Hand-over after my visit to the underground network department of a city utility.

They need pad-mounted switchgear for 15 kV cable networks: an outdoor steel cabinet with a vacuum fault interrupter for each of four ways. There are one supply cable and three feeders; the pad has cable openings along two opposite sides. They expect 150 cabinets a year and a price near 55,000 dollars.

**Site**
- The existing pads take a base of 2,032 x 2,032 mm with sixteen 1/2 in anchors, 38.1 mm in from the edges. From the middle they lie at 0, ±457.2 and ±914.4 on the two cable sides, and at -863.6, 558.8 and 863.6 on the other two, both measured toward the same cable side.
- At most 1,800 mm high and 2,000 kg, lifted on four slings at 60 degrees.
- -30 to 40 °C, rain, and vandals: IEEE C57.12.28.

**Cables**
- IEEE 386 deadbreak elbows, 600 A. Their axes at least 500 mm above the pad and 160 mm apart, with 250 mm free in front of each bushing. An elbow and its cable pull down with 1 kN.

**Electrical**
- 15.5 kV, 60 Hz, 600 A a way, 95 kV impulse.
- Breaks 12.5 kA and carries it for 1 s; 32.5 kA peak.
- No insulating oil or gas.

**Operation**
- There is no other supply on site. A fault must trip even when the control supply is dead.
- Remote trip and close. Ready to close again within 5 s.
- A crew without power must be able to close a way with at most 200 N by hand.
- Closed onto a fault, a way must open even if the close button is held.
- Each way locks open with a padlock of 8 mm shackle.
- Doors stay open at 90 degrees or more, and expose nothing live.
- A failed interrupter is exchanged on site, with the gear dead and the cabinet on its pad.

**Design reasoning**

## What the faults and the crane ask

- **Bus:** at 32.5 kA peak, two bars 150 mm apart push each other with 0.2 x 32.5² x 610/150 = 860 N per way.
- **Earthing:** 12.5 kA for 1 s in 120 mm² of copper is 104 A/mm², below the usual 143 for insulated cable.
- **Lifting:** if only two of the four slings pull, each takes 2,000 x 9.81/(2 x 0.866) = 11.3 kN. About 5.1 kN of that leans across the eye. Over 91 mm it gives 5,100 x 91/(76 x 18²/6) = 113 MPa, about 134 MPa with the upright and lengthwise pulls, so the eyes are 18 mm S355.

## Four ways on one pad

An interrupter with three phases abreast is 508 mm wide. Four in a row need 2,032 mm, the whole base, with nothing left for walls. So the three feeder ways stand side by side and the supply way stands behind the middle one. All share an overhead bus.

The closed high-voltage bay is 1,042 mm deep. A cable bay lies at each end, behind a pair of doors. From bushing tip to the nearest door part at elbow height there are 303 mm.

| Choice | Taken | Rejected | Why |
|---|---|---|---|
| Insulation | air, with coated bars, boots and cast epoxy | every joint cast in resin | many more moulds for 150 cabinets; price |
| Interrupter | one three-phase unit, alike in all four ways | twelve single poles | twelve drives instead of four |
| Drive | charged spring | magnetic actuator | it needs stored electricity to close |
| Cabinet | painted mild steel | stainless throughout | price |
| Control power | transformer on the supply cable | battery | it needs changing, and is weak at -30 °C |

## 95 kV in gaps that are too short

Without a test, 95 kV calls for 160 mm of air. With bars 50 mm wide, that means phases 210 mm apart. Nine abreast are then 8 x 210 + 50 = 1,730 mm wide and need 160 mm more to earth at each side: 2,050 mm, but there are 1,914 mm between the wall flanges. I keep phases at 184 mm, which leaves 134 mm between bars.

The tightest gap to earth in open air is where a bushing's coated rod passes under the rear shelf rail: 692 - 607 = 85 mm. Riser and lower terminal are brazed and then coated as one. Where a bus bar crosses another phase's terminal, only 60 mm are left, so the bars are coated and the terminals lie in sleeves and boots. The program draws all this copper bare, without coating or plating. Boots also cover the bus joints. The remaining risk goes to an impulse test.

## One path for 600 A

Risers and terminals are 50 x 10 mm copper: 1.2 A/mm². A 240 mm² braid feeds the moving contact: 2.5 A/mm². The bus is 60 x 40 mm. Its width lets the terminals of two opposite ways meet end to end at one spacer, and its depth gives the M12 bolts 30 mm of thread.

Each bushing hole carries one phase alone. A mild steel panel would heat there, so the bushing panels are 304 stainless.

## Closing by hand, opening against a held button

The contacts open 10 mm and the springs take up 4 mm more. Each contact spring gives about 111 N/mm x 11 mm = 1,220 N.

| Work of closing | J |
|---|---|
| Contact springs, 3 x 1,000 N x 4 mm | 12 |
| Opening spring, 530 N x 23 mm | 12 |
| Air pressure on the bellows, 3 x 113 N x 10 mm | -3 |
| **Total** | **21** |

The closing spring goes from 440 to 1,080 N over 50 mm, about 38 J. That leaves room for friction.

A cam drives a roller at the knee of a toggle, and the toggle turns the main shaft. Closed, it carries (3 x 1,220 x 0.060 + 650 x 0.100)/0.145 = 1.96 kN. A rigid link from cam to shaft would be simpler, but a held button could then keep a fault closed. Here the knee is braced by a trip latch. When that gives way, the roller runs off the cam and the opening spring wins.

The motor turns 30 rpm through 54:18 teeth, so the cam shaft turns 60 degrees a second and charges in 192/60 = 3.2 s. The hand lever's grip is 160 mm from the shaft. I estimate a peak of 27 N m with friction, or 170 N.

Trip coil and button share one plunger. A sliding bar holds the trip button in and blocks the close button, and with it the close coil. A padlock secures the bar.

## Power taken from the cable

A fused 8,400/120 V transformer is connected ahead of the supply way's interrupter, so there is power to close it. It feeds two 150 W heaters against condensation and a 24 V supply with one isolated output per way. The current sensors are meant to power a trip alone, which isn't shown until the stronger coil and its store are worked out.

## Processes for 150 cabinets, 600 interrupters

| Family | Material | Process | What it asks of the shape |
|---|---|---|---|
| Shell, doors, frame, barriers | mild steel S235 | laser, brake, weld, paint | straight bends, relieved corners |
| Bushing panels | stainless steel 304 | laser, brake | threads in 4 mm sheet |
| Risers, terminals | copper ETP | cut, bend, plate | rounded edges |
| Pole housings | cast epoxy | vacuum casting | 1 degree draft, upper terminals cast in |
| Bushings, supports, drive rods | cast epoxy | pressure gelation | metal parts held in the mould |
| Boots | silicone HTV | injection | seams, to wrap round joints |
| Main levers, toggle links | 42CrMo4 | investment casting | ground bores |
| Cam, trip latch | 16MnCr5 | investment casting | milled, case-hardened faces |
| Interrupter covers | ABS V0 | thermoforming | leaning pocket walls |

Stamping tools would not pay for these sheets. Bought parts include the gear motors, freewheels, bearings, dampers, coils, switches, current sensors, fuse, braids, hinges, handles and warning signs.

## Order of assembly

1. Weld and paint frame, shell, doors and interrupter frames.
2. Cast the housings round their upper terminals, braze the bottles, and fit them with their drive rods.
3. Build each mechanism, add its poles, set gap and wipe, and wire it.
4. Fit transformer, earth buses, supports and sensors. Slide in the interrupters, then bolt on the risers.
5. Add barriers, bushings, the barriers' signs, bus, boots and side sheets.
6. Lower the shell over the bay, shim and bolt eight ties, and add lids with their signs, roofs, eyes and doors.

## Check against the brief

| Target | Verdict |
|---|---|
| Base and anchors | met: 2,032 mm square, sixteen holes of 14.2 mm |
| Height 1,800 mm | met: 1,610 mm over the eyes |
| Mass 2,000 kg | estimated at 1,600 kg; weigh the first |
| Four slings at 60 degrees | eyes hold: 134 MPa on two slings, against a yield of 345; their bolts, the header and its welds are still to be worked out, then proved by a test lift |
| Elbow axes, pitch, room | met: 588, 184 and 303 mm, against 500, 160 and 250 |
| 1 kN on an elbow | upper clamp bolts take about 0.75 kN each; panel sag to be tested |
| 95 kV; 600 A at 40 °C; 12.5 kA; 32.5 kA peak | to be tested |
| No insulating oil or gas | met: vacuum, air, epoxy, rubber and a little silicone gel |
| Trip without control supply | missed: with a dry latch the trip coil has too little push to spare, see below |
| Remote commands | close provided, to be tested; trip missed, as it needs the same coil |
| Ready in 5 s | 3.2 s at rated speed; to be timed cold |
| 200 N by hand | 170 N estimated; to be tested |
| Opens with the button held | provided by the latch-braced toggle, but a fault trips it through the same weak coil; to be tested |
| 8 mm padlock | 9 mm holes pass the shackle; room for the lock's body in the cover's pocket to be tested |
| Doors | met: held at 100 degrees, against 90, with closed barriers behind and the bushings under the elbows' earthed shields |
| Rain and vandals | to be tested |
| Exchange on site | provided, with the limits below; to be tested |
| Price | not costed, which must be done before release; painted steel, air insulation and one interrupter type serve it |

**Weak spots, of which I accept only the third, as the brief has the gear dead for an exchange**
- The 85 mm gaps to earth and the 60 mm crossings of phases rely on their coating and covers. This stays open: the coating's material and thickness must be set before the impulse test.
- Fuse and transformer stay live until the supply cable is dead. A crew that only locks the supply way open would meet 8.4 kV there, and a feeder may be live from its far end, so a sign on each barrier panel and each lid says that all four cables must be dead and earthed before it is unbolted. The signs only warn; nothing locks the bolts. Before release they need a lock that opens only with all four cables earthed, unless the utility agrees to signs alone; I have yet to ask.
- All ways share the bus, and one upper barrier covers all three feeder ways. To exchange one interrupter, the whole cabinet must be dead, and both roofs and lids come off, as the longest terminal is bolted beyond the gutter.
- With a dry latch I expect the trip to need 24 N of the coil's 30 N. A weak pulse could then leave a fault burning, so before release the trip coil must push harder, even at the store's lowest voltage, and be tried on a dry latch at -30 °C. Still to be worked out are its push over the whole 12 mm stroke, the energy that the store holds in the cold, and the room for a larger frame. The program doesn't have this coil yet and draws the one of 30 N.

design.py (build123d, millimetres) builds the pieces and their assembly, and ends with product, the parts list, where each made piece names the folder of its shop programs. Its other words: bodies: what moves as one, the first standing still; joins: how the copies of a body hold; joints: a tree, each at 0 in the pose drawn; stops: copies that meet at the end of a range; loops: pins that close a linkage; couples: gears, screws, belts and cables; followers: pushed along until they touch; springs: their two ends; order: each copy with the way it comes from, and how far; show: about six seconds of the product at work; stands: false if it is held, hung or bolted down; mounted: what a wall, door or bench holds; yearly: how many are made in a year; spec: the ratings, loads, sizes and flows of such a product; drives: what moves each axis; tools: tool points with their payload; harnesses: wires and cables with their ends, holds and runs, cut to length; fills: oil, gas, sand, potting or vacuum in a vessel, not drawn. Part 1 of 6:

FILE: design.py
"""Pad-mounted vacuum fault interrupter (VFI) switchgear, 15 kV, 600 A: one source way and three tap ways.

Sizes are given for the right-hand end (+x) and from the middle of a way; the left-hand end is the same, turned about z.
"""
from math import acos, asin, atan2, cos, degrees, dist, hypot, pi, radians, sin, sqrt, tan

from build123d import *


X, Y, Z = Vector(1, 0, 0), Vector(0, 1, 0), Vector(0, 0, 1)

# ---- Ratings
RATED_KV, RATED_AMPS, HERTZ, FAULT_KA, PEAK_KA, IMPULSE_KV = 15.5, 600, 60, 12.5, 32.5, 95

# ---- Stock
THIN, SHEET, HEAVY = 2, 3, 4  # sheet steel; the shell is 11 gauge
CLEAR = {4: 4.5, 6: 6.6, 8: 9, 10: 11, 12: 13.5}  # clearance hole for each thread
# Screws of panels and clamps are tapped straight into the sheet, about three pitches deep, in place of clinch nuts

# ---- Shell
HALF = 1016  # half the footprint, both ways
SILL_H, HEADER_H, EAVES = 70, 75, 1524
HEADER_Z = EAVES - HEADER_H
FLANGE, SIDE_FLANGE = 62, 58  # of sills and headers
SILL_LIP, HEADER_LIP, DOOR_STOP_W = 16, 24, 80  # the lips stand behind the doors' gaps, against rain and a probing wire
ANCHOR_D, ANCHOR_IN = 14.2, 38.1
END_ANCHORS, SIDE_ANCHORS = (-914.4, -457.2, 0, 457.2, 914.4), (-863.6, 558.8, 863.6)
DOOR_DEPTH = 54
JAMB_X = HALF - DOOR_DEPTH
WALL_DEPTH, WALL_RAIL_H = 59, 50
INSIDE_Y = HALF - WALL_DEPTH
WALL_RAIL_Z = (SILL_H + SHEET + WALL_RAIL_H / 2, HEADER_Z - SHEET - WALL_RAIL_H / 2)
WALL_SLOTS, TIE_X = (878, 931), 546
GUTTER_W, GUTTER_Z = 76, 1461
ROOF_OUT, ROOF_IN, ROOF_LIP = 1028, 20, 27
ROOF_X = (ROOF_OUT + ROOF_IN) / 2
ROOF_SCREW_IN = 31
ROOF_SIDE_SCREWS, ROOF_END_SCREWS = (65, 370, 677), (ROOF_SCREW_IN - HALF, 0, HALF - ROOF_SCREW_IN)
ROOF_SCREWS = [(x, s * (HALF - ROOF_SCREW_IN)) for x in ROOF_SIDE_SCREWS for s in (-1, 1)] + [(HALF - ROOF_SCREW_IN, y) for y in ROOF_END_SCREWS]
ROOF_CATCH = (300, HEADER_Z - HEADER_LIP + 9)  # its bolt is inside the locked cable bay; it holds and earths a roof
EYE_X, EYE_Z, EYE_W, EYE_HOLE, EYE_T = 526, 1571, 76, 38, 18
EYE_PAD_W, EYE_BOLTS, EYE_BOLT_Z = 63, (-15, 15), 1477
EYE_STEP, EYE_STEP_Z = ROOF_OUT - HALF, EAVES + SHEET - ROOF_LIP - 1  # an eye's foot reaches in under the roof's lip
HEADER_MID = HEADER_Z + HEADER_H / 2

# ---- Doors
DOOR_GAP, DOOR_MEET, DOOR_EDGE = 3, 2, 990
DOOR_W, DOOR_H = DOOR_EDGE - DOOR_MEET, HEADER_Z - SILL_H - 2 * DOOR_GAP
DOOR_Y, DOOR_Z = (DOOR_EDGE + DOOR_MEET) / 2, (HEADER_Z + SILL_H) / 2
DOOR_SWING = 100
JAMB_GAP = 1.5  # a leaf's rim stands off the jamb beside its hinges
HINGE, HINGE_Z, HINGE_H, HINGE_BOLTS = (1006, 1004), (238, 755, 1272), 90, (-18, 18)
HANDLE_Y, HANDLE_Z, HANDLE_HUB, HANDLE_OUT, HANDLE_DROP, GRIP_D = -178, 1014, 60, 50, 156, 22
SPINDLE_D, SPINDLE_SQUARE, CRANK_SQUARE, LOCK_THROW = 20, 14, 14.2, 30
LOCK_BRACKET_W, LOCK_BRACKET_Z = 110, (844, 1045)
LATCH_IN, LATCH_W, LATCH_T, LATCH_BITE = 26.5, 20, 5, 20  # the rods' seat behind the door's face, their section, their reach into the frame
LATCH_X = HALF - LATCH_IN - 0.5 - LATCH_T / 2
LATCH_GUIDE_Z, SECURITY_Z, LATCH_BELLY = (140, 1380), 757, 36
UNLOCKED = {"security bolt": 10 * 360, "handle": 90}
STAY_TAB_L, STAY_BOSS, STAY_DROP = 70, 13, 2.5
STAY_FRAME, STAY_DOOR, STAY_Z, STAY_TAB_T = (935, INSIDE_Y - STAY_TAB_L), (935, 700), SILL_H + DOOR_GAP + SHEET, 12
DOOR_BOND = (980, 470)  # the earth screw in a leaf's hinge flange

# ---- High-voltage bay
BAY_X, BAY_Y, BAY_TOP, BAY_BOTTOM = 521, 941, 1458, 17
POST, POST_R, POST_Y = (76, 50), 6, 924
POST_IN, POST_FACE, POST_BACK = BAY_X - POST[0], POST_Y - POST[1] / 2, POST_Y + POST[1] / 2
TIE_LUG, TIE_PLAY, TIE_GAP = (45, 10, 40), 5, INSIDE_Y - POST_BACK  # a tie's bolt has this play all round in its lug, and shims fill the gap to the wall
WELD_NUT = (19, 10, 14.8, 1.4)  # DIN 929 M12: flats, height, and its collar
RAIL_H, RAIL_W = 76, 41
RAIL_Z = (BAY_BOTTOM + RAIL_H / 2, BAY_TOP - RAIL_H / 2)
FLOOR_Z = BAY_BOTTOM + RAIL_H
FLOOR_TOP, FLOOR_BEAM_W = FLOOR_Z + SHEET, 127
UPRIGHT_H = BAY_TOP - RAIL_H - FLOOR_Z
MID_POST_X, MID_POST_T = 209, 8
MID_POST_FACE = BAY_Y - MID_POST_T
SCREW_PITCH = 203.2
RAIL_SCREWS = [k * SCREW_PITCH for k in range(-2, 3)]
STRIP_W, STRIP_SCREW_X, STRIP_SCREWS = 37, 425, [127 + k * SCREW_PITCH for k in range(5)]
SIDE_SCREWS = [(x, z) for x in RAIL_SCREWS for z in RAIL_Z] + [(s * STRIP_SCREW_X, z) for s in (-1, 1) for z in STRIP_SCREWS]
LID_SCREW_X, LID_SCREW_Y, LID_EDGE, LID_LIP = SCREW_PITCH, BAY_Y - 24, GUTTER_W / 2 + 1, 30  # each half lifts out beside the gutter once its roof is off
PANEL_DEPTH, PANEL_GAP = 36, 0.5
LOWER_PANEL, BUSHING_PANEL, SHELF_PANEL, VFI_PANEL, TOP_PANEL = (BAY_BOTTOM, 393), (393, 757), (757, 830), (830, 1316), (1316, BAY_TOP)
PANEL_SCREWS = {LOWER_PANEL: (55, 355), BUSHING_PANEL: (430, 720), SHELF_PANEL: (793,), VFI_PANEL: (937, 1241), TOP_PANEL: (1360,)}
BRACE_Z, BRACE_H = 1348.5, 63
SHELF_Z, SHELF_RAIL_H, SHELF_RAIL_W = 770, 78, 47
GROUND_X, GROUND_Z, GROUND_H, GROUND_T, GROUND_BOLT_X = 506, 197, 89, 6, 470
NEMA_PITCH, NEMA_THREAD = 44.45, (12.7, 25.4 / 13)  # 1/2-13 UNC
GROUND_PAD, GROUND_PAD_Z, GROUND_PADS = (33, 50, 110), 212, (-305, 305)
EARTH_BOSS, WALL_BOND, PANEL_BOND_Z = (30, 22), (700, 290), 430
BOND_NOTCH = (POST_FACE - 28, 24)  # the shell's bond leaves the bay here: the notch's inner end and its height
HEATER, HEATER_X, HEATER_Z, HEATER_SCREWS = (77, 45, 182), 190, 370, (-83, 83)
CONTROL_Y, CONTROL_Z, CONTROL_WINDOW, CONTROL_SCREWS = 609.6, 1070, (300, 260), ((-175, 0), (175, 0))
CONTROL_BOX, REMOTE_AT, REMOTE_THREAD = (320, 440, 160), (245, 1080), (25, 1.5)
SIGN, SIGN_T, SIGN_Y, SIGN_Z = (200, 50), 1, 304.8, (340, 690, 793, 1180, 1387)  # one on each barrier panel, from the lowest up, clear of covers, sockets and clamps

# ---- Ways and main circuit
WAY_PITCH, PHASE_PITCH = 609.6, 184
BAYS = (-WAY_PITCH, 0, WAY_PITCH)
TAP_WAYS, SOURCE_WAYS = BAYS, (0,)
PHASES = (-PHASE_PITCH, 0, PHASE_PITCH)
BUSHING_Z, BUSHING_TIP, BUSHING_END = 588, 653, 273
BUSHING_SEAT = BAY_X + HEAVY
CONE_TIP, CONE_FOOT, CONE_L, CONE_COLLAR, CONE_SOCKET = 39.9, 52.1, 81, 76, 29  # IEEE 386, 600 A deadbreak (cone D)
BUSHING_FLANGE, BUSHING_FLANGE_T, BUSHING_NECK, BUSHING_HOLE, BUSHING_PCD = 108, 21, 68, 72, 127
BUSHING_RIBS, RIB_PITCH, RIB_D, RIB_ROOT = 9, 19, 70, 55
ROD_D, ROD_NECK = 38, 25
PARKING_Y, PARKING_Z, PARKING_H, PARKING_OUT = PHASE_PITCH / 2, 481, 56, 22
STIFFENER, RAIL_BOLTS = (30, 50), [(y, PANEL_SCREWS[BUSHING_PANEL][1]) for y in BAYS]  # a bushing panel has a tube along its foot, and its head is bolted to the shelf rail
SENSOR_X, SENSOR_D, SENSOR_BORE, SENSOR_T, SENSOR_SCREW = 478, 152, 76, 38, (40, 70)
BAR_W, BAR_T, BAR_BEND = 50, 10, 12
RISER_X, RISER_TOP, LAP_END = 76, 955, 872
SUPPORT_Z, SUPPORT_D, SUPPORT_OFFSET = 727, 83, 25.4
LOWER_Z, UPPER_Z, TERMINAL_BOLT_X = 967, 1224, 208  # undersides of the terminals
BUS_W, BUS_H, BUS_R, BUS_SPACER, BUS_BOLT = 60, 40, 3, 60, 15
BUSES = ((-75, 1), (0, -1), (75, 1))  # for each phase: x, and above or below the terminals
BUS_HALF = WAY_PITCH + 30  # the bars end inside their last boots
BOOT_T, BOOT_ARM, BOOT_ARM_H, SLEEVE_END = 2.5, 77, 30, 152
BOOT_GRIP = 0.98  # a boot's inside, as a share of the bars that stretch it
BOOT_SLIT, BOOT_SEAM, BOOT_STUD = 0.4, 94, (4, 6.5)  # the gap between its lips, the height of its seam along the bar, and a stud's stem and head
INSERT_D, INSERT_L = 18, 24

# ---- Interrupter: frame and poles
VFI_BACK, VFI_HALF, PAN_TOP, PAN_LIP = 171, 254, 835, 25
PAN_FLOOR = SHELF_Z + HEAVY
PAN_BOLT_X, PAN_BOLT_Y = (197, 495), 215
PAN_STUD = (13, 5)  # shoulder of DIN 923 M10: the pan's rear edge slides under its head
SHELF_BOLTS, NUT_BAR_W, NUT_BAR_T = [y + s * PAN_BOLT_Y for y in BAYS for s in (-1, 1)], 25, 12
PLATE_X, PLATE_TOP, PLATE_FLANGE_X, PLATE_NOTCH = 422, 1378, 375, (405, 1232)
PLATE_TABS = ((996, 42), (1062, 50), (1129, 46), (1180, 20))  # height and length
HOUSING_TOP, HOUSING_WALL, CELL_END, DECK_T = 1260, 7, 362, 32
HOUSING_GROOVE, HOUSING_STEP = (305, 1192, 1211), (305, 355, 1250)  # its end and both edges; where it starts and drops, and its edge
HEAD_Z, CORE_DRAFT, CORE_R, BOLT_WELL = 1210, 1, 8, 30  # the underside of the housing's head
HOUSING_BOLTS = [(y, z) for y in (-232, 232) for z in (880, 1212)]
HOOD_HALF, HOOD_Z = 153, 853
HOOD_L, HOOD_H = BAY_X - 1 - PLATE_X, PLATE_TOP - HOOD_Z
HOOD_FLANGE, HOOD_SCREW = (26, 1010, 1368), (HOOD_HALF - 14, 1190)
GUARD_X, GUARD_L, GUARD_H = 489, 36, 19  # rubber on the hood's edge, where the signal wiring passes under it
COVER_X, COVER_Z, COVER_W, COVER_H, COVER_T, COVER_RIM = 646, 1040, 300, 378, 3.25, (375, 404)
COVER_SCREWS = [(y, z) for y in (-170, 170) for z in (905, 1208)]
WINDOW = (292, 364)
TERMINAL_Y, BLOCK_Z, STRIP_Z, SOCKET_AT, SOCKET_L = 190, (935, 1089, 1243), (982, 1155), (455, 1272), 28
POLE_X, CONTACT_Z, GAP, WIPE = 295, 1152, 10, 4
CONTACT_D, CONTACT_T, STEM_D, STEM_HEAD, STEM_THREAD = 44, 8, 22, 40, 25
BOTTLE_D, BOTTLE_BORE, CERAMIC_L, BOTTLE_Z, CAP_H, CAP_HOLE, CAN_T = 80, 68, 136, 1124, 12, 28, 1
BOTTLE_TOP, BOTTLE_BOTTOM = (BOTTLE_Z + s * (CERAMIC_L / 2 + CAP_H) for s in (1, -1))
SHIELD_D, SHIELD_NECK, SHIELD_MOUTH, SHIELD_SEAT, SHIELD_SPAN = 65, 57, 47, 1136, (-20, 50)  # the vapour shield reaches past the gap both ways
BELLOWS_TOP, BRAID_T, BRAID_COLLAR, STEM_FLAT, GUIDE_L = 1100, 6, (32, 24), 1.5, 24
INSULATOR_Z, COLLAR_T, STUD_HEAD = (872, 1000), 4, 12  # the drive rod
STEM_END = INSULATOR_Z[1] + STUD_HEAD


def polar(start, length, angle):
    return start[0] + length * cos(radians(angle)), start[1] + length * sin(radians(angle))


def heading(start, end):
    return degrees(atan2(end[1] - start[1], end[0] - start[0]))


def corner(a, b, opposite):
    """A triangle's angle between its sides a and b."""
    return degrees(acos((a * a + b * b - opposite * opposite) / (2 * a * b)))


def swung(point, about, angle):
    return polar(about, dist(about, point), heading(about, point) + angle)


def grazing(start, point, offset):
    """The heading from start that passes offset to the right of point."""
    return heading(start, point) - degrees(asin(offset / dist(start, point)))


def apex(p, a, q, b):
    """Where links of lengths a from p and b from q meet, to the left of the way from p to q."""
    return polar(p, a, heading(p, q) + corner(a, dist(p, q), b))


def seen_from(origin, *points):
    return [(p[0] - origin[0], p[1] - origin[1]) for p in points]


CLAMP_BOLTS = [polar((0, 0), BUSHING_PCD / 2, a) for a in (30, 150, 270)]

# ---- Interrupter: stored-energy mechanism as (x, z), closed with its spring let down
O = (0, 0)
CHEEK_IN, CHEEK_OUT, CHEEK_FRONT = 30, 38, 608  # the side plates
CHEEK_Y = (CHEEK_IN + CHEEK_OUT) / 2
MAIN, MAIN_D, MAIN_HUB, MAIN_ARM = (355, 804), 25, 44, 100
NOSE, NOSE_R, FORK_SLOT = (POLE_X - MAIN[0], (GAP + WIPE) / 2), 8, (30, 14)  # where the forks lift the drive rods
MAIN_SWING = 2 * degrees(atan2(NOSE[1], -NOSE[0]))
SEAT_Z = MAIN[1] + NOSE[1] + NOSE_R
CAM, CAM_R, CAM_THROW, CAM_HUB, CAM_W = (532, 965), 52, 17.5, 30, 12
CAM_SHAFT_D, CAM_SHAFT_Y, NEEDLE_D, NEEDLE_SEAT, NEEDLE_L, NEEDLE_PLAY = 20, (-116, 72), 26, 25.97, 10, 0.03
CHARGED, CREST, CAM_LAP = 192, 340, 6  # the cam shaft's angles with the spring past centre, and with the contacts home; the dwell left when charged
ARM_REACH, ARM_R, ARM_W, ROLLER_D, ROLLER_WAY = 145, 14, 13, 24, 245
LATCH, LATCH_ARM, LATCH_WAY, BLADE_T, LATCH_HUB = (592, 1000), 84, -78, 10, 22
KNUCKLE, ROLLER, BRACE = polar(MAIN, ARM_REACH, 0), polar(CAM, CAM_R + ROLLER_D / 2, ROLLER_WAY), polar(LATCH, LATCH_ARM, LATCH_WAY)  # the toggle's three pins
TOGGLE_L, BRACE_L = dist(KNUCKLE, ROLLER), dist(ROLLER, BRACE)
LINK_PIN, LINK_PLAY, LINK_HEAD, LINK_R, LINK_T = 10, 0.04, 14, 11, 4
TOGGLE_W, TOGGLE_SLOT, SIDE_PLAY = 24, 28, 0.25
LINK_IN, HUB_END = TOGGLE_W / 2 + SIDE_PLAY, CHEEK_IN - SIDE_PLAY
LINK_OUT = LINK_IN + LINK_T + SIDE_PLAY
CLIP_GROOVE, CLIP_SLOT, CLIP_T = 9.6, 1.1, 1  # DIN 471, for a shaft of 10
NEST = apex(swung(KNUCKLE, MAIN, MAIN_SWING), TOGGLE_L, BRACE, BRACE_L)  # the roller, open and ready to close
PROP_REACH, CLOSE_WAY, RELEASE_PITCH = 82, 86, 92
HALF_SHAFT_D, HALF_SHAFT_TURN, HALF_SHAFT_PLAY, NOTCH_R, NECK_R = 16, 15, 0.45, 1, 0.5
TRIP_JOURNAL, TRIP_HEAD, CLOSE_JOURNAL, CLOSE_HEAD = HALF_SHAFT_D - 0.02, 26, HALF_SHAFT_D - 0.05, 20
TRIP_NEEDLE_D, TRIP_NEEDLE_SEAT, TRIP_NEEDLE_L = 22, 21.95, 12  # a tight seat, as the plate holds only two thirds of the cup
PADDLE, PADDLE_TAIL, PADDLE_R = RELEASE_PITCH / 2, 38, 5
CLOSE = polar(CAM, PROP_REACH, CLOSE_WAY)
TRIP, ANCHOR = polar(CLOSE, RELEASE_PITCH, 90), (CLOSE[0] - PADDLE_TAIL, CLOSE[1] + PADDLE)
LATCH_REACH, TRIP_WAY = dist(LATCH, TRIP), heading(LATCH, TRIP)
BLADE_WAY = TRIP_WAY + corner(LATCH_REACH, LATCH_REACH - HALF_SHAFT_PLAY, HALF_SHAFT_D / 2)
PROP_WAY = CLOSE_WAY - corner(PROP_REACH, PROP_REACH - HALF_SHAFT_PLAY, HALF_SHAFT_D / 2) - CHARGED
LATCH_SWING, LATCH_OVERRUN, CROSS_PIN, STOP_PIN = 23, 0.6, 12, 8  # the latch resets past the trip shaft, which can then turn back
LATCH_STOP, HORN_SPARE = polar(LATCH, 112, BLADE_WAY - LATCH_SWING), 6  # the latch lands with 4 to 7 J, and sinks 5 mm or 2.5 degrees into its buffer with 2.9 kN
BUFFER_D, BUFFER_H, BUFFER_STUD, BUFFER_BLOCK = 30, 20, 20, (16, 25)
DAMPER, DAMPER_BLOCK = swung((MAIN[0] + 112, MAIN[1] + ARM_R), MAIN, MAIN_SWING), (25, 30)  # where the arm lands
DAMPER_D, DAMPER_PITCH, DAMPER_L, DAMPER_ROD, DAMPER_OUT, DAMPER_USED = 14, 1.5, 69, 4.8, 20.5, 10  # it takes the last third of the opening stroke
CRANK_THROW, CRANK_PIN_D, CLOSING_POST_D, CLOSING_Y, OPENING_Y = 25, 16, 16, 97, 119
ARM_PIN, FLAG_BOLTS = polar(MAIN, MAIN_ARM, 0), ((120, 0), (150, 0))  # the bolts are on the spring lever, from its pivot
CRANK_PIN, CLOSING_POST, OPENING_POST = polar(CAM, CRANK_THROW, 90), polar(CAM, 230, 90), polar(ARM_PIN, 210, 90)
INTERLOCK_WAY, INTERLOCK_LIFT, INTERLOCK_Y, INTERLOCK_T, INTERLOCK_HUB = heading(OPENING_POST, CLOSE), 7, 27.5, 5, 20
RESET_PEGS = swung((LATCH[0] + 100, LATCH[1] + 10), LATCH, BLADE_WAY), polar(OPENING_POST, 20, 125)  # one spring loads latch and interlock
MODULE, WHEEL_TEETH, PINION_TEETH, GEAR_Y, GEAR_W = 2, 54, 18, -46, 14
MOTOR = polar(CAM, MODULE * (WHEEL_TEETH + PINION_TEETH) / 2, 180)
MOTOR_SHAFT_D, PINION_HUB, PINION_END, PINION_PIN = 10, 26, -22.5, -18.5
MOTOR_FEET = [polar(O, 28, a) for a in (75, 180, 285)]
DRIVE_D, DRIVE_HUB, DRIVE_ROOT = 25, 46, -41  # the cam shaft's thick end, and the hubs that run on it
HUB_Y, FREEWHEEL_D, FREEWHEEL_L = 42.5, 32, 30
LEVER_Y, LEVER_T, LEVER_W, LEVER_SWING, LEVER_TOP, LEVER_GRIP = -109, 8, 20, 40, 1132, (10, 90)
LEVER_WAY = grazing(CAM, LATCH, (LEVER_W + CROSS_PIN) / 2 + 0.05)  # it rests against the latch's pin
LEVER_PEG = polar(CAM, 46, LEVER_WAY)
COIL_Y, COIL_STROKE, COIL_AHEAD, COIL_SCREWS = 55, 12, 38, (-14, 14)
PEG, GROOVE, EYE = 6, 0.2, 0.5  # a spring's hook lies in a post's groove or a cast peg's eye; both as shares of the diameter
OPENING_HOOK_Y, LEVER_HOOK_Y, RESET_HOOK_Y, PADDLE_HOOK_Y = OPENING_Y - 10, LEVER_Y + 13, 15, COIL_Y - 6
TRIP_NOTCHES = [(-BLADE_T / 2 - 2, BLADE_T / 2 + 2, TRIP_WAY + HALF_SHAFT_TURN + 180)]  # both ends, and the way that the flat faces
CLOSE_NOTCHES = [(COIL_Y + 3.5, CAM_SHAFT_Y[1] + 2, CLOSE_WAY - HALF_SHAFT_TURN + 180), (INTERLOCK_Y - INTERLOCK_T - 5, INTERLOCK_Y + 2, INTERLOCK_WAY + 180)]
SOLENOID_AT = (CLOSE[0] + COIL_AHEAD, CLOSE[1] + PADDLE)
PLUNGER_END, PLUNGER_STUD, BUTTON_D, FLAG_Z = 38.5, 14, 22, 940
BUTTON_X, BUTTON_L, BUTTON_NECK = SOLENOID_AT[0] + PLUNGER_END, 32, 13
LOCKOUT_X, LOCKOUT_T, LOCKOUT_H, LOCKOUT_TRAVEL, LOCKOUT_PLAY = 616, 5, 22, 14, 0.3  # the bar that locks a way open
LOCKOUT_Z, LOCKOUT_NOTCH = SOLENOID_AT[1] - BUTTON_NECK / 2 - 0.5 - LOCKOUT_H, 8
TONGUE_Y, TONGUE_W, PADLOCK_X, PADLOCK_HOLE = 107, 20, 636, 9
EAR_X, EAR_Z, EAR_MOUTH = 630, (1056, 1128), (1081, 1098)  # of the side plates: they carry lockout bar and buffer
VANE_WAY = -25  # the close paddle's vane covers the home switch until the shaft turns
CLOSED_SENSOR, CHARGED_SENSOR, HOME_SENSOR = polar(MAIN, 120, -3), polar(CAM, 64, 76), polar(CLOSE, PADDLE_TAIL, VANE_WAY - 4)
CLOSED_FACE, CHARGED_FACE, HOME_FACE = ARM_W / 2 + 1.5, CAM_SHAFT_Y[1] - 14, COIL_Y - 5
SWITCH_D, SWITCH_L, AUXILIARY_D, AUXILIARY_L = 12, 38, 18, 70
COUNTER, COUNTER_SCREWS = (586, 1048), (-11, 11)
UNIT_Z, UNIT, UNIT_R, UNIT_BASE, BOARD_T = 1165, (120, 70), 4, 8, 1.6  # the trip unit
UNIT_SCREW, DIALS, DIAL_ROW = CHEEK_Y, (-15, 0, 15), 12  # lamps above, dials below
DIAL_TURN, DIAL_TICKS, RATING_PLUG = 280, 11, (30, 14)
STORE_PITCH, STORE_ROW = 19, 22.5  # the trip store's capacitors stand behind the board
STORE_CANS = [(k * STORE_PITCH, STORE_ROW) for k in (-1, 0, 1)]
UNIT_POCKET, GRIP_POCKET, LOCK_POCKET = (  # size of the floor, depth, lean of the walls, and place: they keep fingers out of the mechanism
    ((UNIT[0] - 8, UNIT[1] - 12), 8, 50, (0, UNIT_Z)),
    ((45, 116), 45, 6, (LEVER_Y + 9, LEVER_TOP - 50)),
    ((46, 70), COVER_X - LOCKOUT_X - 2 * LOCKOUT_T, 10, (TONGUE_Y - LOCKOUT_TRAVEL / 2, LOCKOUT_Z)),
)
LEVER_SLOT = (LEVER_GRIP[0] + 1.5, 230), 5, (LEVER_Y, LEVER_TOP - 112)
LOCK_SLOT = (TONGUE_W + LOCKOUT_TRAVEL + 6, 2 * LOCKOUT_T + 6), 3.5, LOCK_POCKET[3]
COVER_WINDOWS = (  # size, radius and place of the openings for trip unit, counter and flags
    ((UNIT[0] - 16, UNIT[1] - 20), 4, (0, UNIT_Z)),
    ((24, 11), 3.5, (-CHEEK_OUT - 14, COUNTER[1])),
    ((24, 11), 3.5, (OPENING_Y - 10, FLAG_Z)),
    ((10, 22), 3.5, (CAM_SHAFT_Y[0] - 11, CAM[1])),
)

# ---- Control transformer and its fuse
CPT_Y, FUSE_Y = -540, -740
CORE_X, CORE_LEG, COIL_Z, COIL_D, COIL_L = (15, 425), 70, 288, 234, 266
CORE_MID = sum(CORE_X) / 2
PRIMARY, SECONDARY = (186, 166, 200), (124, 112, 220)  # outside, inside and length
NEUTRAL_POST, SECONDARY_POSTS, LIVE_POST = polar(O, sum(PRIMARY[:2]) / 4, -45), [polar(O, sum(SECONDARY[:2]) / 4, a) for a in (20, -20)], COIL_D / 2 + 12
COIL_TERMINAL, LEAD_D = (14, 18), 5  # a brass socket for M6, cast in on each of the windings' leads
CPT_VA, CPT_VOLTS, CPT_TURNS = 3000, (8400, 120), (4760, 68)  # from phase to earth: 1.5 T at the rated 15.5 kV
CORE_BOLTS = ((60, FLOOR_TOP + CORE_LEG / 2), (395, FLOOR_TOP + CORE_LEG / 2), (395, COIL_Z))
CPT_FEET, CPT_FOOT_Y = (110, 340), 65
FUSE_X, FUSE_Z, FUSE_TUBE, FUSE_TUBE_L, FUSE_BORE, FUSE_SCREW = 121, 364, 82, 404, 70, 190
FUSE_BODY, FUSE_CAP, FUSE_CAP_L, FUSE_SOCKET, FUSE_PLAY = 292, 45, 33, 30, (1.6, 2.5)  # HV fuse 292: caps 44 to 46 across and up to 35 long
FUSE_GROOVE, FUSE_SPRING_IN, FUSE_SPRING_T, FUSE_GRIP = (49.2, 14), 12, 0.3, 0.2  # a contact band's groove, its distance from the socket's floor, and its strip
FUSE_FLOOR = FUSE_TUBE_L / 2 - FUSE_BODY / 2 - FUSE_CAP_L - FUSE_PLAY[1]
STANDOFF_D, STANDOFF_L = 30, 130  # it carries the fuse's feed
ARCH_W, ARCH_LEG, ARCH_T, ARCH_BOLTS, ARCH_FOOT = 285, 34, 60, (48, 299), 20

# ---- Wiring
UNIT_PINS = {  # the nets on the trip unit's sockets, from pin 1 on
    "J1": ("+24V", "STORE", "+24V", "+24V", "+24V", "+24V", "GND", "MOTOR", "TRIP", "CLOSE", "COUNT", "HOME", "CHARGED", "GND"),
    "J2": ("VIN", "GND", "REMOTE_TRIP", "REMOTE_CLOSE", "CT_N", "CT_A", "CT_B", "CT_C"),
    "J3": ("+24V", "CLOSED", None, "ALARM", "ALARM_A", "ALARM_B"),
}
UNIT_SOCKETS, PIN_PITCH = ((-1, 14), (-1, -17.5), (1, 0)), 3  # Micro-Fit: the board's end at which each stands, and its middle
REMOTE_NETS = ("REMOTE_TRIP", "REMOTE_CLOSE", "VIN", "AUX", "AUX_A", "AUX_B", *UNIT_PINS["J3"][3:])
BOX_BACK, BOX_SIDE, BOX_Z, BOX_WIRE_X = BAY_X - 0.5 - CONTROL_BOX[2], CONTROL_BOX[0] / 2, SHELF_Z + CONTROL_BOX[1] / 2, 440
RAIL_DEVICES = {  # width, height, depth, nose, shoulder and ways
    "Control breaker": (35.6, 85, 75.5, 45, 51.5, 2),
    "Terminal block": (107, 48, 34, 20, 28, 12),
    "Control supply": (125, 125, 130, 80, 112, 8),
}
DEVICE_Y = dict(zip(RAIL_DEVICES, (CONTROL_Y + 115, CONTROL_Y + 38, CONTROL_Y - 84)))
STRIP_WAYS, STRIP_ROW, STRIP_SEAT = [10.5 * (k - 5.5) for k in range(12)], 7, 12
GROMMET_HOLE, TIE_HOLE, TIE_PITCH = 25, 7, 14
HOOD_WIREWAY, PAN_WIREWAY, BOX_WIREWAY = (492, 1166), (PLATE_X + 30, -170), (BOX_WIRE_X, 930)
LACING_ROD, LACING_D, LACING_TIES = (430, BAY_Y - 34), 8, range(240, 850, 120)
EARTH_STUDS, BOX_STUD = (-410, 790), (CONTROL_Y + 70, CONTROL_Z - 85)
TIE_ROW = [(k + 0.5) * SCREW_PITCH for k in range(-4, 4)]
END_TIE_X, RAIL_TIE_Y, HEATER_TIE_Y = BAY_X - 25, BAY_Y - 25, 868
TIES = {  # cable ties through pairs of holes: the point on the sheet, the side on which the wires lie, and their way
    "Motor side plate": [*(((x, -CHEEK_OUT, 1172), -Y, X) for x in (560, 505)), ((488, -CHEEK_IN, 1040), Y, X)],
    "Spring side plate": [((540, CHEEK_OUT, 1166), Y, X)],
    "Back plate": [
        *(((PLATE_X, y, z), X, Y) for y, z in ((-15, 1245), (70, 1262), (190, 868), (108, 868))),
        *(((PLATE_X, y, z), X, Z) for y, z in ((5, 1125), (62, 1195), (226, 935), (226, 1065))),
    ],
    "Mechanism hood": [((508, HOOD_HALF - THIN, UNIT_Z), -Y, X), *(((HOOD_WIREWAY[0], HOOD_HALF - THIN, z), -Y, Z) for z in (1037, 890))],
    "Hood side": [((HOOD_WIREWAY[0], -HOOD_HALF, z), -Y, Z) for z in (1105, 985)],
    "VFI pan": [((PAN_WIREWAY[0], y, SHELF_Z), -Z, Y) for y in (120, 10, -60)],
    "Floor": [
        *(((LACING_ROD[0], y, FLOOR_TOP), Z, Y) for y in TIE_ROW[2:]),
        *(((x, y, FLOOR_TOP), Z, X) for y, row in ((HEATER_TIE_Y, TIE_ROW[3:6]), (GROUND_PADS[1] + 100, TIE_ROW[2:6])) for x in row),
        ((CORE_X[1] - 55, CPT_Y + 125, FLOOR_TOP), Z, Y),
    ],
    "End rail": [((END_TIE_X, y, BAY_TOP - RAIL_H + SHEET), Z, Y) for y in TIE_ROW],
    "Side rail": [((x, RAIL_TIE_Y, BAY_TOP - RAIL_H + SHEET), Z, X) for x in TIE_ROW[2:6]],
    "Control box": [
        ((BOX_BACK + THIN, CONTROL_Y + 60, BOX_WIREWAY[1]), X, Y),
        ((BOX_WIRE_X + 30, CONTROL_Y, SHELF_Z + CONTROL_BOX[1] - THIN), -Z, Y),
        *(((BOX_WIRE_X, CONTROL_Y - BOX_SIDE, CONTROL_Z + z), -Y, Z) for z in (-60, 100)),
    ],
}

STAY_REACH = dist(STAY_FRAME, swung(STAY_DOOR, HINGE, DOOR_SWING))
CUT = Mode.SUBTRACT


# ---- Features
def front(y):
    """The plane of x and z at y; it extrudes toward -y."""
    return Plane.XZ.offset(-y)


def across(axis, at):
    return {"x": Plane.YZ.offset(at), "y": front(at), "z": Plane.XY.offset(at)}[axis]


def run(section, axis, start, end, mode=Mode.ADD):
    """Extrudes a section along an axis; it is drawn in the other two, in the order x, y, z."""
    extrude(across(axis, start) * section, amount=end - start, dir=[float(axis == a) for a in "xyz"], mode=mode)


def boss(d, axis, start, end, places=(O,), mode=Mode.ADD):
    with BuildSketch() as circles:
        with Locations(*places):
            Circle(d / 2)
    run(circles.sketch, axis, start, end, mode)


def holes(d, axis, start, end, places=(O,)):
    boss(d, axis, start, end, places, CUT)


def windows(size, radius, axis, start, end, places=(O,)):
    with BuildSketch() as openings:
        with Locations(*places):
            RectangleRounded(*size, radius)
    run(openings.sketch, axis, start, end, CUT)


def block(x, y, z, mode=Mode.ADD):
    """A box between two values on each axis; one number is a size about the origin."""
    spans = [sorted(s) if isinstance(s, tuple) else (-s / 2, s / 2) for s in (x, y, z)]
    with Locations(tuple(s[0] for s in spans)):
        Box(*(s[1] - s[0] for s in spans), align=Align.MIN, mode=mode)


def outline(*corners):
    """A face through corners (u, v), or (u, v, radius) where rounded."""
    ends, edges = [], []
    for before, here, after in zip(corners[-1:] + corners[:-1], corners, corners[1:] + corners[:1]):
        p = Vector(*here[:2])
        if len(here) < 3 or not here[2]:
            ends.append((p, None, p))
            continue
        a, b = (Vector(*before[:2]) - p).normalized(), (Vector(*after[:2]) - p).normalized()
        half = radians(a.get_angle(b)) / 2
        ends.append((p + a * (here[2] / tan(half)), p + (a + b).normalized() * (here[2] / sin(half) - here[2]), p + b * (here[2] / tan(half))))
    for (start, middle, end), following in zip(ends, ends[1:] + ends[:1]):
        if middle is not None:
            edges.append(Edge.make_three_point_arc(start, middle, end))
        if (following[0] - end).length > 1e-6:
            edges.append(Edge.make_line(end, following[0]))
    return Face(Wire(edges))


def folded(path, t, r=None):
    """The section of a sheet t thick that lies to the left of path, bent at inside radius r (t if not given)."""
    r = r or t
    ways = [heading(a, b) for a, b in zip(path, path[1:])]
    near, far = [], []
    for p, a, b in zip(path, ways[:1] + ways, ways + ways[-1:]):
        turn = (b - a + 180) % 360 - 180
        near.append((*p, turn and r + t * (turn > 0)))
        far.append((*polar(p, t / cos(radians(turn / 2)), a + turn / 2 + 90), turn and r + t * (turn < 0)))
    return outline(*near, *reversed(far))


def channel(height, flange, t):
    """A channel's section: the back of its web on the origin, the flanges toward -u."""
    return folded([(-flange, -height / 2), (0, -height / 2), (0, height / 2), (-flange, height / 2)], t)


def pan(length, width, depth, t, r=None):
    """A sheet on z = 0 with its four edges folded up, relieved at the corners."""
    bend = t + (r or t)
    for axis, a, b in (("y", length / 2, width / 2), ("x", width / 2, length / 2)):
        run(folded([(-a, depth), (-a, 0), (a, 0), (a, depth)], t, r), axis, bend + 0.5 - b, b - bend - 0.5)
        for s in (-1, 1):
            run(outline((s * a, bend + 0.5), (s * a, depth), (s * (a - t), depth), (s * (a - t), bend + 0.5)), axis, t + 0.3 - b, b - t - 0.3)


def turn(section, mode=Mode.ADD):
    """Revolves a section (radius, z) about z."""
    revolve(Plane.XZ * section, Axis.Z, mode=mode)


def tube(outer, inner, length):
    with BuildPart() as part:
        boss(outer, "z", 0, length)
        holes(inner, "z", 0, length)
    return part.part


def polygon_bar(flats, sides, start, end, mode=Mode.ADD):
    with BuildSketch() as section:
        RegularPolygon(flats / 2, sides, major_radius=False)
    run(section.sketch, "z", start, end, mode)


def arm(p, r, q, s):
    """Sketches two circles and their tangents."""
    way, lean = heading(p, q), degrees(acos((r - s) / dist(p, q)))
    add(outline(polar(p, r, way - lean), polar(q, s, way - lean), polar(q, s, way + lean), polar(p, r, way + lean)))
    for centre, radius in ((p, r), (q, s)):
        with Locations(centre):
            Circle(radius)


def gear(teeth, first):
    """Involute teeth of 20 degrees with 0.1 of backlash, the first one at that angle."""
    pitch = MODULE * teeth / 2
    base, root, tip = pitch * cos(radians(20)), pitch - 1.25 * MODULE, pitch + MODULE

    def half(r):
        roll = acos(min(base / r, 1))
        return degrees((pi * MODULE / 2 - 0.1) / (2 * pitch) + tan(radians(20)) - radians(20) - tan(roll) + roll)

    edges, step = [], 360 / teeth
    for way in (first + k * step for k in range(teeth)):
        for s in (-1, 1):
            edges.append(Edge.make_three_point_arc(*(polar(O, r, way + s * half(r)) for r in (max(base, root), pitch, tip))))
            if root < base:
                edges.append(Edge.make_line(*(polar(O, r, way + s * half(r)) for r in (root, base))))
        edges.append(Edge.make_three_point_arc(*(polar(O, tip, way + s * half(tip)) for s in (-1, 0, 1))))
        edges.append(Edge.make_three_point_arc(*(polar(O, root, way + a) for a in (half(root), step / 2, step - half(root)))))
    return Face(Wire(edges))


def blend(part):
    """Rounds the inside corners of a casting."""
    borders = [edge for face in part.faces() for edge in face.edges()]
    fillet([edge for edge in part.edges() if borders.count(edge) == 2 and edge.is_interior], 1)


def both(*values):
    return [s * v for v in values for s in (-1, 1)]


def grid(us, vs):
    return [(u, v) for u in us for v in vs]


def at(point, z=Z, x=None):
    """A place, with the ways of the piece's own z and x."""
    return Location(Plane(point, x_dir=x or (Y if abs(z.X) > 0.9 else X), z_dir=z))


def tie_holes(sheet, place):
    for point, side, along in TIES[sheet]:
        with Locations(place.inverse() * at(point, side, along)), Locations(*grid([0], both(TIE_PITCH / 2))):
            Cylinder(TIE_HOLE / 2, 20, mode=CUT)


# ---- Shell. A channel's origin is in the middle of the back of its web.
def end_channel(height, lip):
    """The flange toward the doors, above if lip is positive, ends in a lip between the jambs; the door stop fills its gap."""
    s = 1 if lip > 0 else -1
    path = [(-FLANGE, -s * height / 2), (0, -s * height / 2), (0, s * height / 2), (SHEET - FLANGE, s * height / 2), (SHEET - FLANGE, s * height / 2 + lip)]
    run(folded(path[::s], SHEET), "y", SHEET - HALF, HALF - SHEET)
    for span in (DOOR_STOP_W + 1, (INSIDE_Y - 0.5, HALF), (0.5 - INSIDE_Y, -HALF)):
        block((-FLANGE, 2 * SHEET - FLANGE), span, (0, s * height), CUT)


def side_channel(height):
    """Its flanges are cut back for the end channels."""
    run(channel(height, SIDE_FLANGE, SHEET), "x", FLANGE - HALF, HALF - FLANGE)
    block(2 * HALF, (-SHEET, 0), height - 4 * SHEET)


def make_end_sill():
    with BuildPart() as part:
        end_channel(SILL_H, SILL_LIP)
        for y in both(STAY_DOOR[1] - 2):  # the stays' tabs fill these notches
            block((-FLANGE, 0), (y - 18, y + 18), (STAY_Z - 1 - SILL_H / 2, SILL_H), CUT)
        holes(ANCHOR_D, "z", -SILL_H, 0, grid([-ANCHOR_IN], END_ANCHORS))
        windows((LATCH_T + 1.5, 34), 1, "z", 0, SILL_H, [(LATCH_X - HALF, HANDLE_Y)])
    return part.part


def make_side_sill():
    with BuildPart() as part:
        side_channel(SILL_H)
        holes(ANCHOR_D, "z", -SILL_H, SILL_H, grid(SIDE_ANCHORS, [-ANCHOR_IN]))
    return part.part


def make_end_header():
    with BuildPart() as part:
        end_channel(HEADER_H, -HEADER_LIP)
        holes(6, "x", -FLANGE, SHEET - FLANGE, seen_from((0, HEADER_MID), ROOF_CATCH))
        holes(6, "z", 0, HEADER_H, grid([-ROOF_SCREW_IN], ROOF_END_SCREWS))
        windows((LATCH_T + 1.5, 34), 1, "z", -HEADER_H, 0, [(LATCH_X - HALF, HANDLE_Y)])
    return part.part


def make_side_header():
    with BuildPart() as part:
        side_channel(HEADER_H)
        block(GUTTER_W, (-FLANGE, 0), (HEADER_H / 2 - 2 * SHEET, HEADER_H), CUT)
        windows((2 * (ROOF_IN + SHEET + 2), 2 * ROOF_LIP + 4), 5, "y", -SHEET, 0, [(0, HEADER_H / 2 + SHEET)])  # for the roofs' inner lips
        windows((20, 6), 2, "y", -SHEET, 0, [(0, GUTTER_Z + SHEET + 3 - HEADER_MID)])  # the gutter drains here
        holes(6, "z", 0, HEADER_H, grid(both(*ROOF_SIDE_SCREWS), [-ROOF_SCREW_IN]))
        holes(CLEAR[12], "y", -SHEET, 0, grid([x + u for x in both(EYE_X) for u in EYE_BOLTS], [EYE_BOLT_Z - HEADER_MID]))
    return part.part


def make_side_wall():
    with BuildPart() as part:
        pan(2 * JAMB_X, HEADER_Z - SILL_H, WALL_DEPTH, SHEET)
        holes(CLEAR[6], "x", -JAMB_X, JAMB_X, grid([z + d - DOOR_Z for z in HINGE_Z for d in HINGE_BOLTS], [HALF + 2 - HINGE[1]]))
    return part.part


def make_wall_rail():
    with BuildPart() as part:
        run(channel(WALL_RAIL_H, WALL_DEPTH - 2 * SHEET, HEAVY), "x", 2 * SHEET - JAMB_X, JAMB_X - 2 * SHEET)
        windows((28, 12), 5.5, "y", -HEAVY, 0, grid(both(*WALL_SLOTS), [0]))
        holes(WELD_NUT[2] + 0.2, "y", -HEAVY, 0, grid(both(TIE_X), [0]))
    return part.part


def make_earth_boss():
    """Welded on, it gives a bond's lug a bare face that does not rust.."""
    return tube(EARTH_BOSS[0], 10, EARTH_BOSS[1])


def make_gutter():
    depth, half = EAVES - 1 - GUTTER_Z, GUTTER_W / 2
    with BuildPart() as part:
        run(folded([(-half, depth), (-half, 0), (half, 0), (half, depth)], SHEET), "y", SHEET - HALF, HALF - SHEET)
    return part.part


def make_roof():
    with BuildPart() as part:
        pan(ROOF_OUT - ROOF_IN, 2 * ROOF_OUT, ROOF_LIP, SHEET)
        holes(8, "z", 0, SHEET, seen_from((ROOF_X, 0), *ROOF_SCREWS))
    return part.part


def make_roof_catch():
    top = EAVES - ROOF_CATCH[1]
    with BuildPart() as part:
        run(folded([(0, -12), (0, top), (-35, top)], SHEET), "y", -20, 20)
        holes(8, "x", -SHEET, 0)
    return part.part


def make_lifting_eye():
    half, foot = EYE_W / 2, HEADER_Z - EYE_Z
    with BuildPart() as part:
        run(outline((-half, foot), (half, foot), (half, half + 1, 25), (-half, half + 1, 25)), "y", -EYE_STEP, EYE_T)
        run(outline((0, EYE_STEP_Z - EYE_Z, 1), (0, EYE_W), (-EYE_STEP, EYE_W), (-EYE_STEP, EYE_STEP_Z - EYE_Z)), "x", -half, half, CUT)
        holes(EYE_HOLE, "y", 0, EYE_T)
        holes(CLEAR[12], "y", -EYE_STEP, EYE_T, grid(EYE_BOLTS, [EYE_BOLT_Z - EYE_Z]))
    return part.part


def make_eye_nut_plate():
    with BuildPart() as part:
        block(EYE_PAD_W, (0, NUT_BAR_T), (-21, 40))
        holes(12, "y", 0, NUT_BAR_T, grid(EYE_BOLTS, [0]))
    return part.part


def make_door_stop():
    with BuildPart() as part:
        run(channel(DOOR_STOP_W, 44, HEAVY), "z", -25, 25)
        run(outline((0, -25), (0, 25), (-20, 25), (-44, 4, 3), (-44, -4, 3), (-20, -25)), "y", *both(DOOR_STOP_W / 2), Mode.INTERSECT)
    return part.part


# ---- Doors. A leaf lies on its face, with z inward.
def door_pan(hinged):
    """A pan that clears the jamb and is tapped for its earth strap on the hinged side, -1 or 1."""
    pan(DOOR_W, DOOR_H, DOOR_DEPTH, SHEET)
    block((hinged * (INSIDE_Y - DOOR_GAP - DOOR_Y), hinged * DOOR_W), 2 * DOOR_H, (DOOR_DEPTH - JAMB_GAP, DOOR_DEPTH), CUT)
    holes(6, "x", 0, hinged * DOOR_W, [(DOOR_BOND[1] - DOOR_Z, HALF - DOOR_BOND[0])])


def make_door():
    with BuildPart() as part:
        door_pan(-1)
    return part.part


def make_locking_door():
    u = -HANDLE_Y - DOOR_Y
    with BuildPart() as part:
        door_pan(1)
        holes(SPINDLE_D + 0.3, "z", 0, SHEET, [(u, HANDLE_Z - DOOR_Z)])
        holes(40, "z", 0, SHEET, [(u, SECURITY_Z - DOOR_Z)])
        windows((34, LATCH_T + 1.5), 1, "y", -DOOR_H, DOOR_H, [(u, HALF - LATCH_X)])
    return part.part


def make_door_stiffener():
    with BuildPart() as part:
        run(folded([(0, -55), (0, -30), (-28, -30), (-28, 30), (0, 30), (0, 55)], THIN), "z", -600, 600)
    return part.part


def make_meeting_strip():  # the locking leaf shuts over it
    with BuildPart() as part:
        run(folded([(35, 0), (0, 0), (0, -36)], SHEET), "z", 55 - DOOR_H / 2, DOOR_H / 2 - 55)
    return part.part


def make_lock_bracket():
    depth, half = DOOR_DEPTH - SHEET, LOCK_BRACKET_W / 2
    with BuildPart() as part:
        run(folded([(depth, half), (0, half), (0, -half)], SHEET), "z", *(z - HANDLE_Z for z in LOCK_BRACKET_Z))
        holes(SPINDLE_SQUARE + 0.1, "x", 0, SHEET)
        holes(16, "x", 0, SHEET, grid([0], both(LOCK_THROW)))  # the rods' screws go in here
    return part.part


def make_door_handle():
    drop = [(0, 18, 20), (0, 18, HANDLE_OUT), (0, -HANDLE_DROP, HANDLE_OUT)]
    with BuildPart() as part:
        with BuildLine():
            FilletPolyline(*drop, radius=16)
        with BuildSketch(Plane(drop[0])):
            Circle(GRIP_D / 2)
        sweep()
        fillet(part.edges().sort_by(Axis.Y)[0], 4)
        boss(HANDLE_HUB, "z", 0.3, 42)
        run(outline((20, 6), (66, 6, 6), (66, 36, 6), (20, 36)), "y", -3, 3)  # padlock ear
        holes(11, "y", -3, 3, [(52, 21)])
        boss(SPINDLE_D, "z", -SHEET, 1)
        with BuildSketch() as square:
            RectangleRounded(SPINDLE_SQUARE, SPINDLE_SQUARE, 1.5)
        run(square.sketch, "z", SHEET + 0.5 - DOOR_DEPTH, 0)
        boss(SPINDLE_SQUARE - 0.2, "z", -DOOR_DEPTH - 0.3, 0)
        boss(12, "z", -DOOR_DEPTH - 16, 0)
    return part.part


def make_padlock_staple():
    with BuildPart() as part:
        run(outline((0, -17), (36, -17, 6), (36, 17, 6), (0, 17)), "z", 0, LATCH_T)
        holes(11, "z", 0, LATCH_T, [(21, 0)])
    return part.part


def make_lock_crank():
    with BuildPart() as part:
        with BuildSketch(Plane.XY.offset(-LATCH_IN)):
            for y in both(LOCK_THROW):
                arm(O, 13, (0, y), 10)
        extrude(amount=12)
        boss(30, "z", SHEET + 0.3 - DOOR_DEPTH, -SHEET - 0.3)
        holes(6, "z", -LATCH_IN, 0, grid([0], both(LOCK_THROW)))
        block(CRANK_SQUARE, CRANK_SQUARE, (-DOOR_DEPTH, 0), CUT)
    return part.part


def latch_rod(frame, guide):
    """The frame's edge and the guide screw are so far from the spindle. The slot's ends stop the handle."""
    tip, half = frame + LATCH_BITE - LOCK_THROW, LATCH_W / 2
    run(outline((-half, -half, 9), (half, -half, 9), (half, tip, 8), (-half, tip, 8)), "x", -LATCH_T / 2, LATCH_T / 2)
    holes(8.2, "x", -LATCH_T, LATCH_T)
    with BuildSketch() as slot:
        arm((0, guide - LOCK_THROW), 4.1, (0, hypot(guide, LOCK_THROW) - 0.1), 4.1)
    run(slot.sketch, "x", -LATCH_T, LATCH_T, CUT)


def make_upper_latch_rod():
    with BuildPart() as part:
        latch_rod(HEADER_Z - HANDLE_Z, LATCH_GUIDE_Z[1] - HANDLE_Z)
    return part.part


def make_lower_latch_rod():
    """It is widest at the security bolt, round whose tip a pull on the locked handle bends it."""
    bolt, guide = ((0, HANDLE_Z - LOCK_THROW - z) for z in (SECURITY_Z, LATCH_GUIDE_Z[0] + LOCK_THROW))
    with BuildPart() as part:
        latch_rod(HANDLE_Z - SILL_H, HANDLE_Z - LATCH_GUIDE_Z[0])
        with BuildSketch() as belly:
            for end in ((0, LATCH_W), guide):
                arm(end, LATCH_W / 2 - 0.5, bolt, LATCH_BELLY / 2)
        run(belly.sketch, "x", *both(LATCH_T / 2))
        holes(10, "x", -LATCH_T, LATCH_T, [bolt])
    return part.part


def make_guide_post():
    with BuildPart() as part:
        boss(24, "z", 0, LATCH_IN - SHEET)
        holes(6, "z", 0, 15)
    return part.part


def make_security_cup():
    with BuildPart() as part:
        turn(outline((16, 0), (19.9, 0), (19.9, -SHEET), (22, -SHEET), (22, -14), (12, -23), (6, -23), (6, -11), (16, -11)))
    return part.part


def make_security_bolt():
    with BuildPart() as part:
        polygon_bar(18, 5, 0, 10)
        boss(12, "z", -15, 0)
        boss(8.5, "z", -24, 0)
    return part.part

def make_frame_hinge():
    """The pin stands on z; the foot is tapped, so that its screws are inside the cabinet."""
    foot = JAMB_X - HINGE[0]
    with BuildPart() as part:
        block((foot, 0), (-8, 4), HINGE_H)
        boss(18, "z", -HINGE_H / 2, HINGE_H / 2)
        block(24, 24, HINGE_H / 3 + 0.4, CUT)
        boss(8, "z", -HINGE_H / 2, HINGE_H / 2)
        holes(6, "x", foot, foot + 16, grid([-2], HINGE_BOLTS))
    return part.part


def make_door_hinge():
    edge = DOOR_EDGE - HINGE[1]
    with BuildPart() as part:
        block((-32, 3), (edge, edge + 3), HINGE_H)
        block((-8, 3), (edge, 0), HINGE_H / 3)
        boss(18, "z", -HINGE_H / 6, HINGE_H / 6)
        holes(8.1, "z", -HINGE_H, HINGE_H)
    return part.part


def make_stay_tab():
    with BuildPart() as part:
        run(outline((-14, -14, 12), (STAY_TAB_L, -14), (STAY_TAB_L, 14), (-14, 14, 12)), "z", 0, STAY_TAB_T - STAY_DROP)
        boss(STAY_BOSS, "z", 0, STAY_TAB_T)
        holes(6, "z", 0, STAY_TAB_T)
    return part.part


def make_door_stay():
    with BuildPart() as part:
        with BuildSketch():
            arm(O, 11, (STAY_REACH, 0), 16)
            with BuildSketch(mode=CUT):
                arm((dist(STAY_FRAME, STAY_DOOR) - 4, 0), 4.1, (STAY_REACH - 0.1, 0), 4.1)
            Circle(4.1, mode=CUT)
        extrude(amount=LATCH_T)
        holes(STAY_BOSS + 1, "z", 0, STAY_DROP, [(STAY_REACH, 0)])  # drops over the tab's boss and holds the door against the wind, until it is lifted
    return part.part


# ---- High-voltage bay
def middle(span):
    return sum(span) / 2


def panel_thread(span):
    return 8 if span == BUSHING_PANEL else 6


def make_corner_post(side):
    """The tube's inner face, toward the middle of the bay, is tapped for the ground bus."""
    with BuildPart() as part:
        with BuildSketch():
            RectangleRounded(*POST, POST_R)
            RectangleRounded(POST[0] - 2 * HEAVY, POST[1] - 2 * HEAVY, POST_R - HEAVY, mode=CUT)
        extrude(amount=BAY_TOP)
        for span, heights in PANEL_SCREWS.items():
            holes(panel_thread(span), "x", 0, POST[0], grid([0], heights))
        holes(10, "y", -side * POST[1], 0, grid([GROUND_BOLT_X - POST_IN - POST[0] / 2], [GROUND_Z + d for d in both(NEMA_PITCH / 2)]))
    return part.part


def make_tie_lug():
    """On a corner post, bolted to the shell's wall rail."""
    length, t, height = TIE_LUG
    with BuildPart() as part:
        block((0, length), t, height)
        holes(12 + 2 * TIE_PLAY, "y", *both(t), [(TIE_X - BAY_X, 0)])
    return part.part


def make_tie_shim():
    """It is picked from plate of 4 to 12 to suit the gap.."""
    with BuildPart() as part:
        with BuildSketch():
            RectangleRounded(TIE_LUG[2] - 4, TIE_LUG[2], 4)
        extrude(amount=TIE_GAP)
        holes(CLEAR[12], "z", 0, TIE_GAP)
    return part.part


def make_side_rail():
    with BuildPart() as part:
        run(channel(RAIL_H, RAIL_W, SHEET), "x", -POST_IN, POST_IN)
        holes(6, "y", -SHEET, 0, grid(RAIL_SCREWS, [0]))
        holes(6, "z", 0, RAIL_H, grid(both(LID_SCREW_X), [LID_SCREW_Y - BAY_Y]))
        tie_holes("Side rail", Pos(0, BAY_Y, RAIL_Z[1]))
    return part.part


def make_end_rail():
    with BuildPart() as part:
        run(channel(RAIL_H, RAIL_W, SHEET), "y", -POST_FACE, POST_FACE)
        tie_holes("End rail", Pos(BAY_X, 0, RAIL_Z[1]))
    return part.part


def make_floor_beam():
    half = FLOOR_BEAM_W / 2
    with BuildPart() as part:
        run(folded([(half, -RAIL_H), (half, 0), (-half, 0), (-half, -RAIL_H)], SHEET), "y", RAIL_W - BAY_Y, BAY_Y - RAIL_W)
        holes(CLEAR[8], "z", -SHEET, 0, [(ARCH_BOLTS[0], FUSE_Y)])
    return part.part
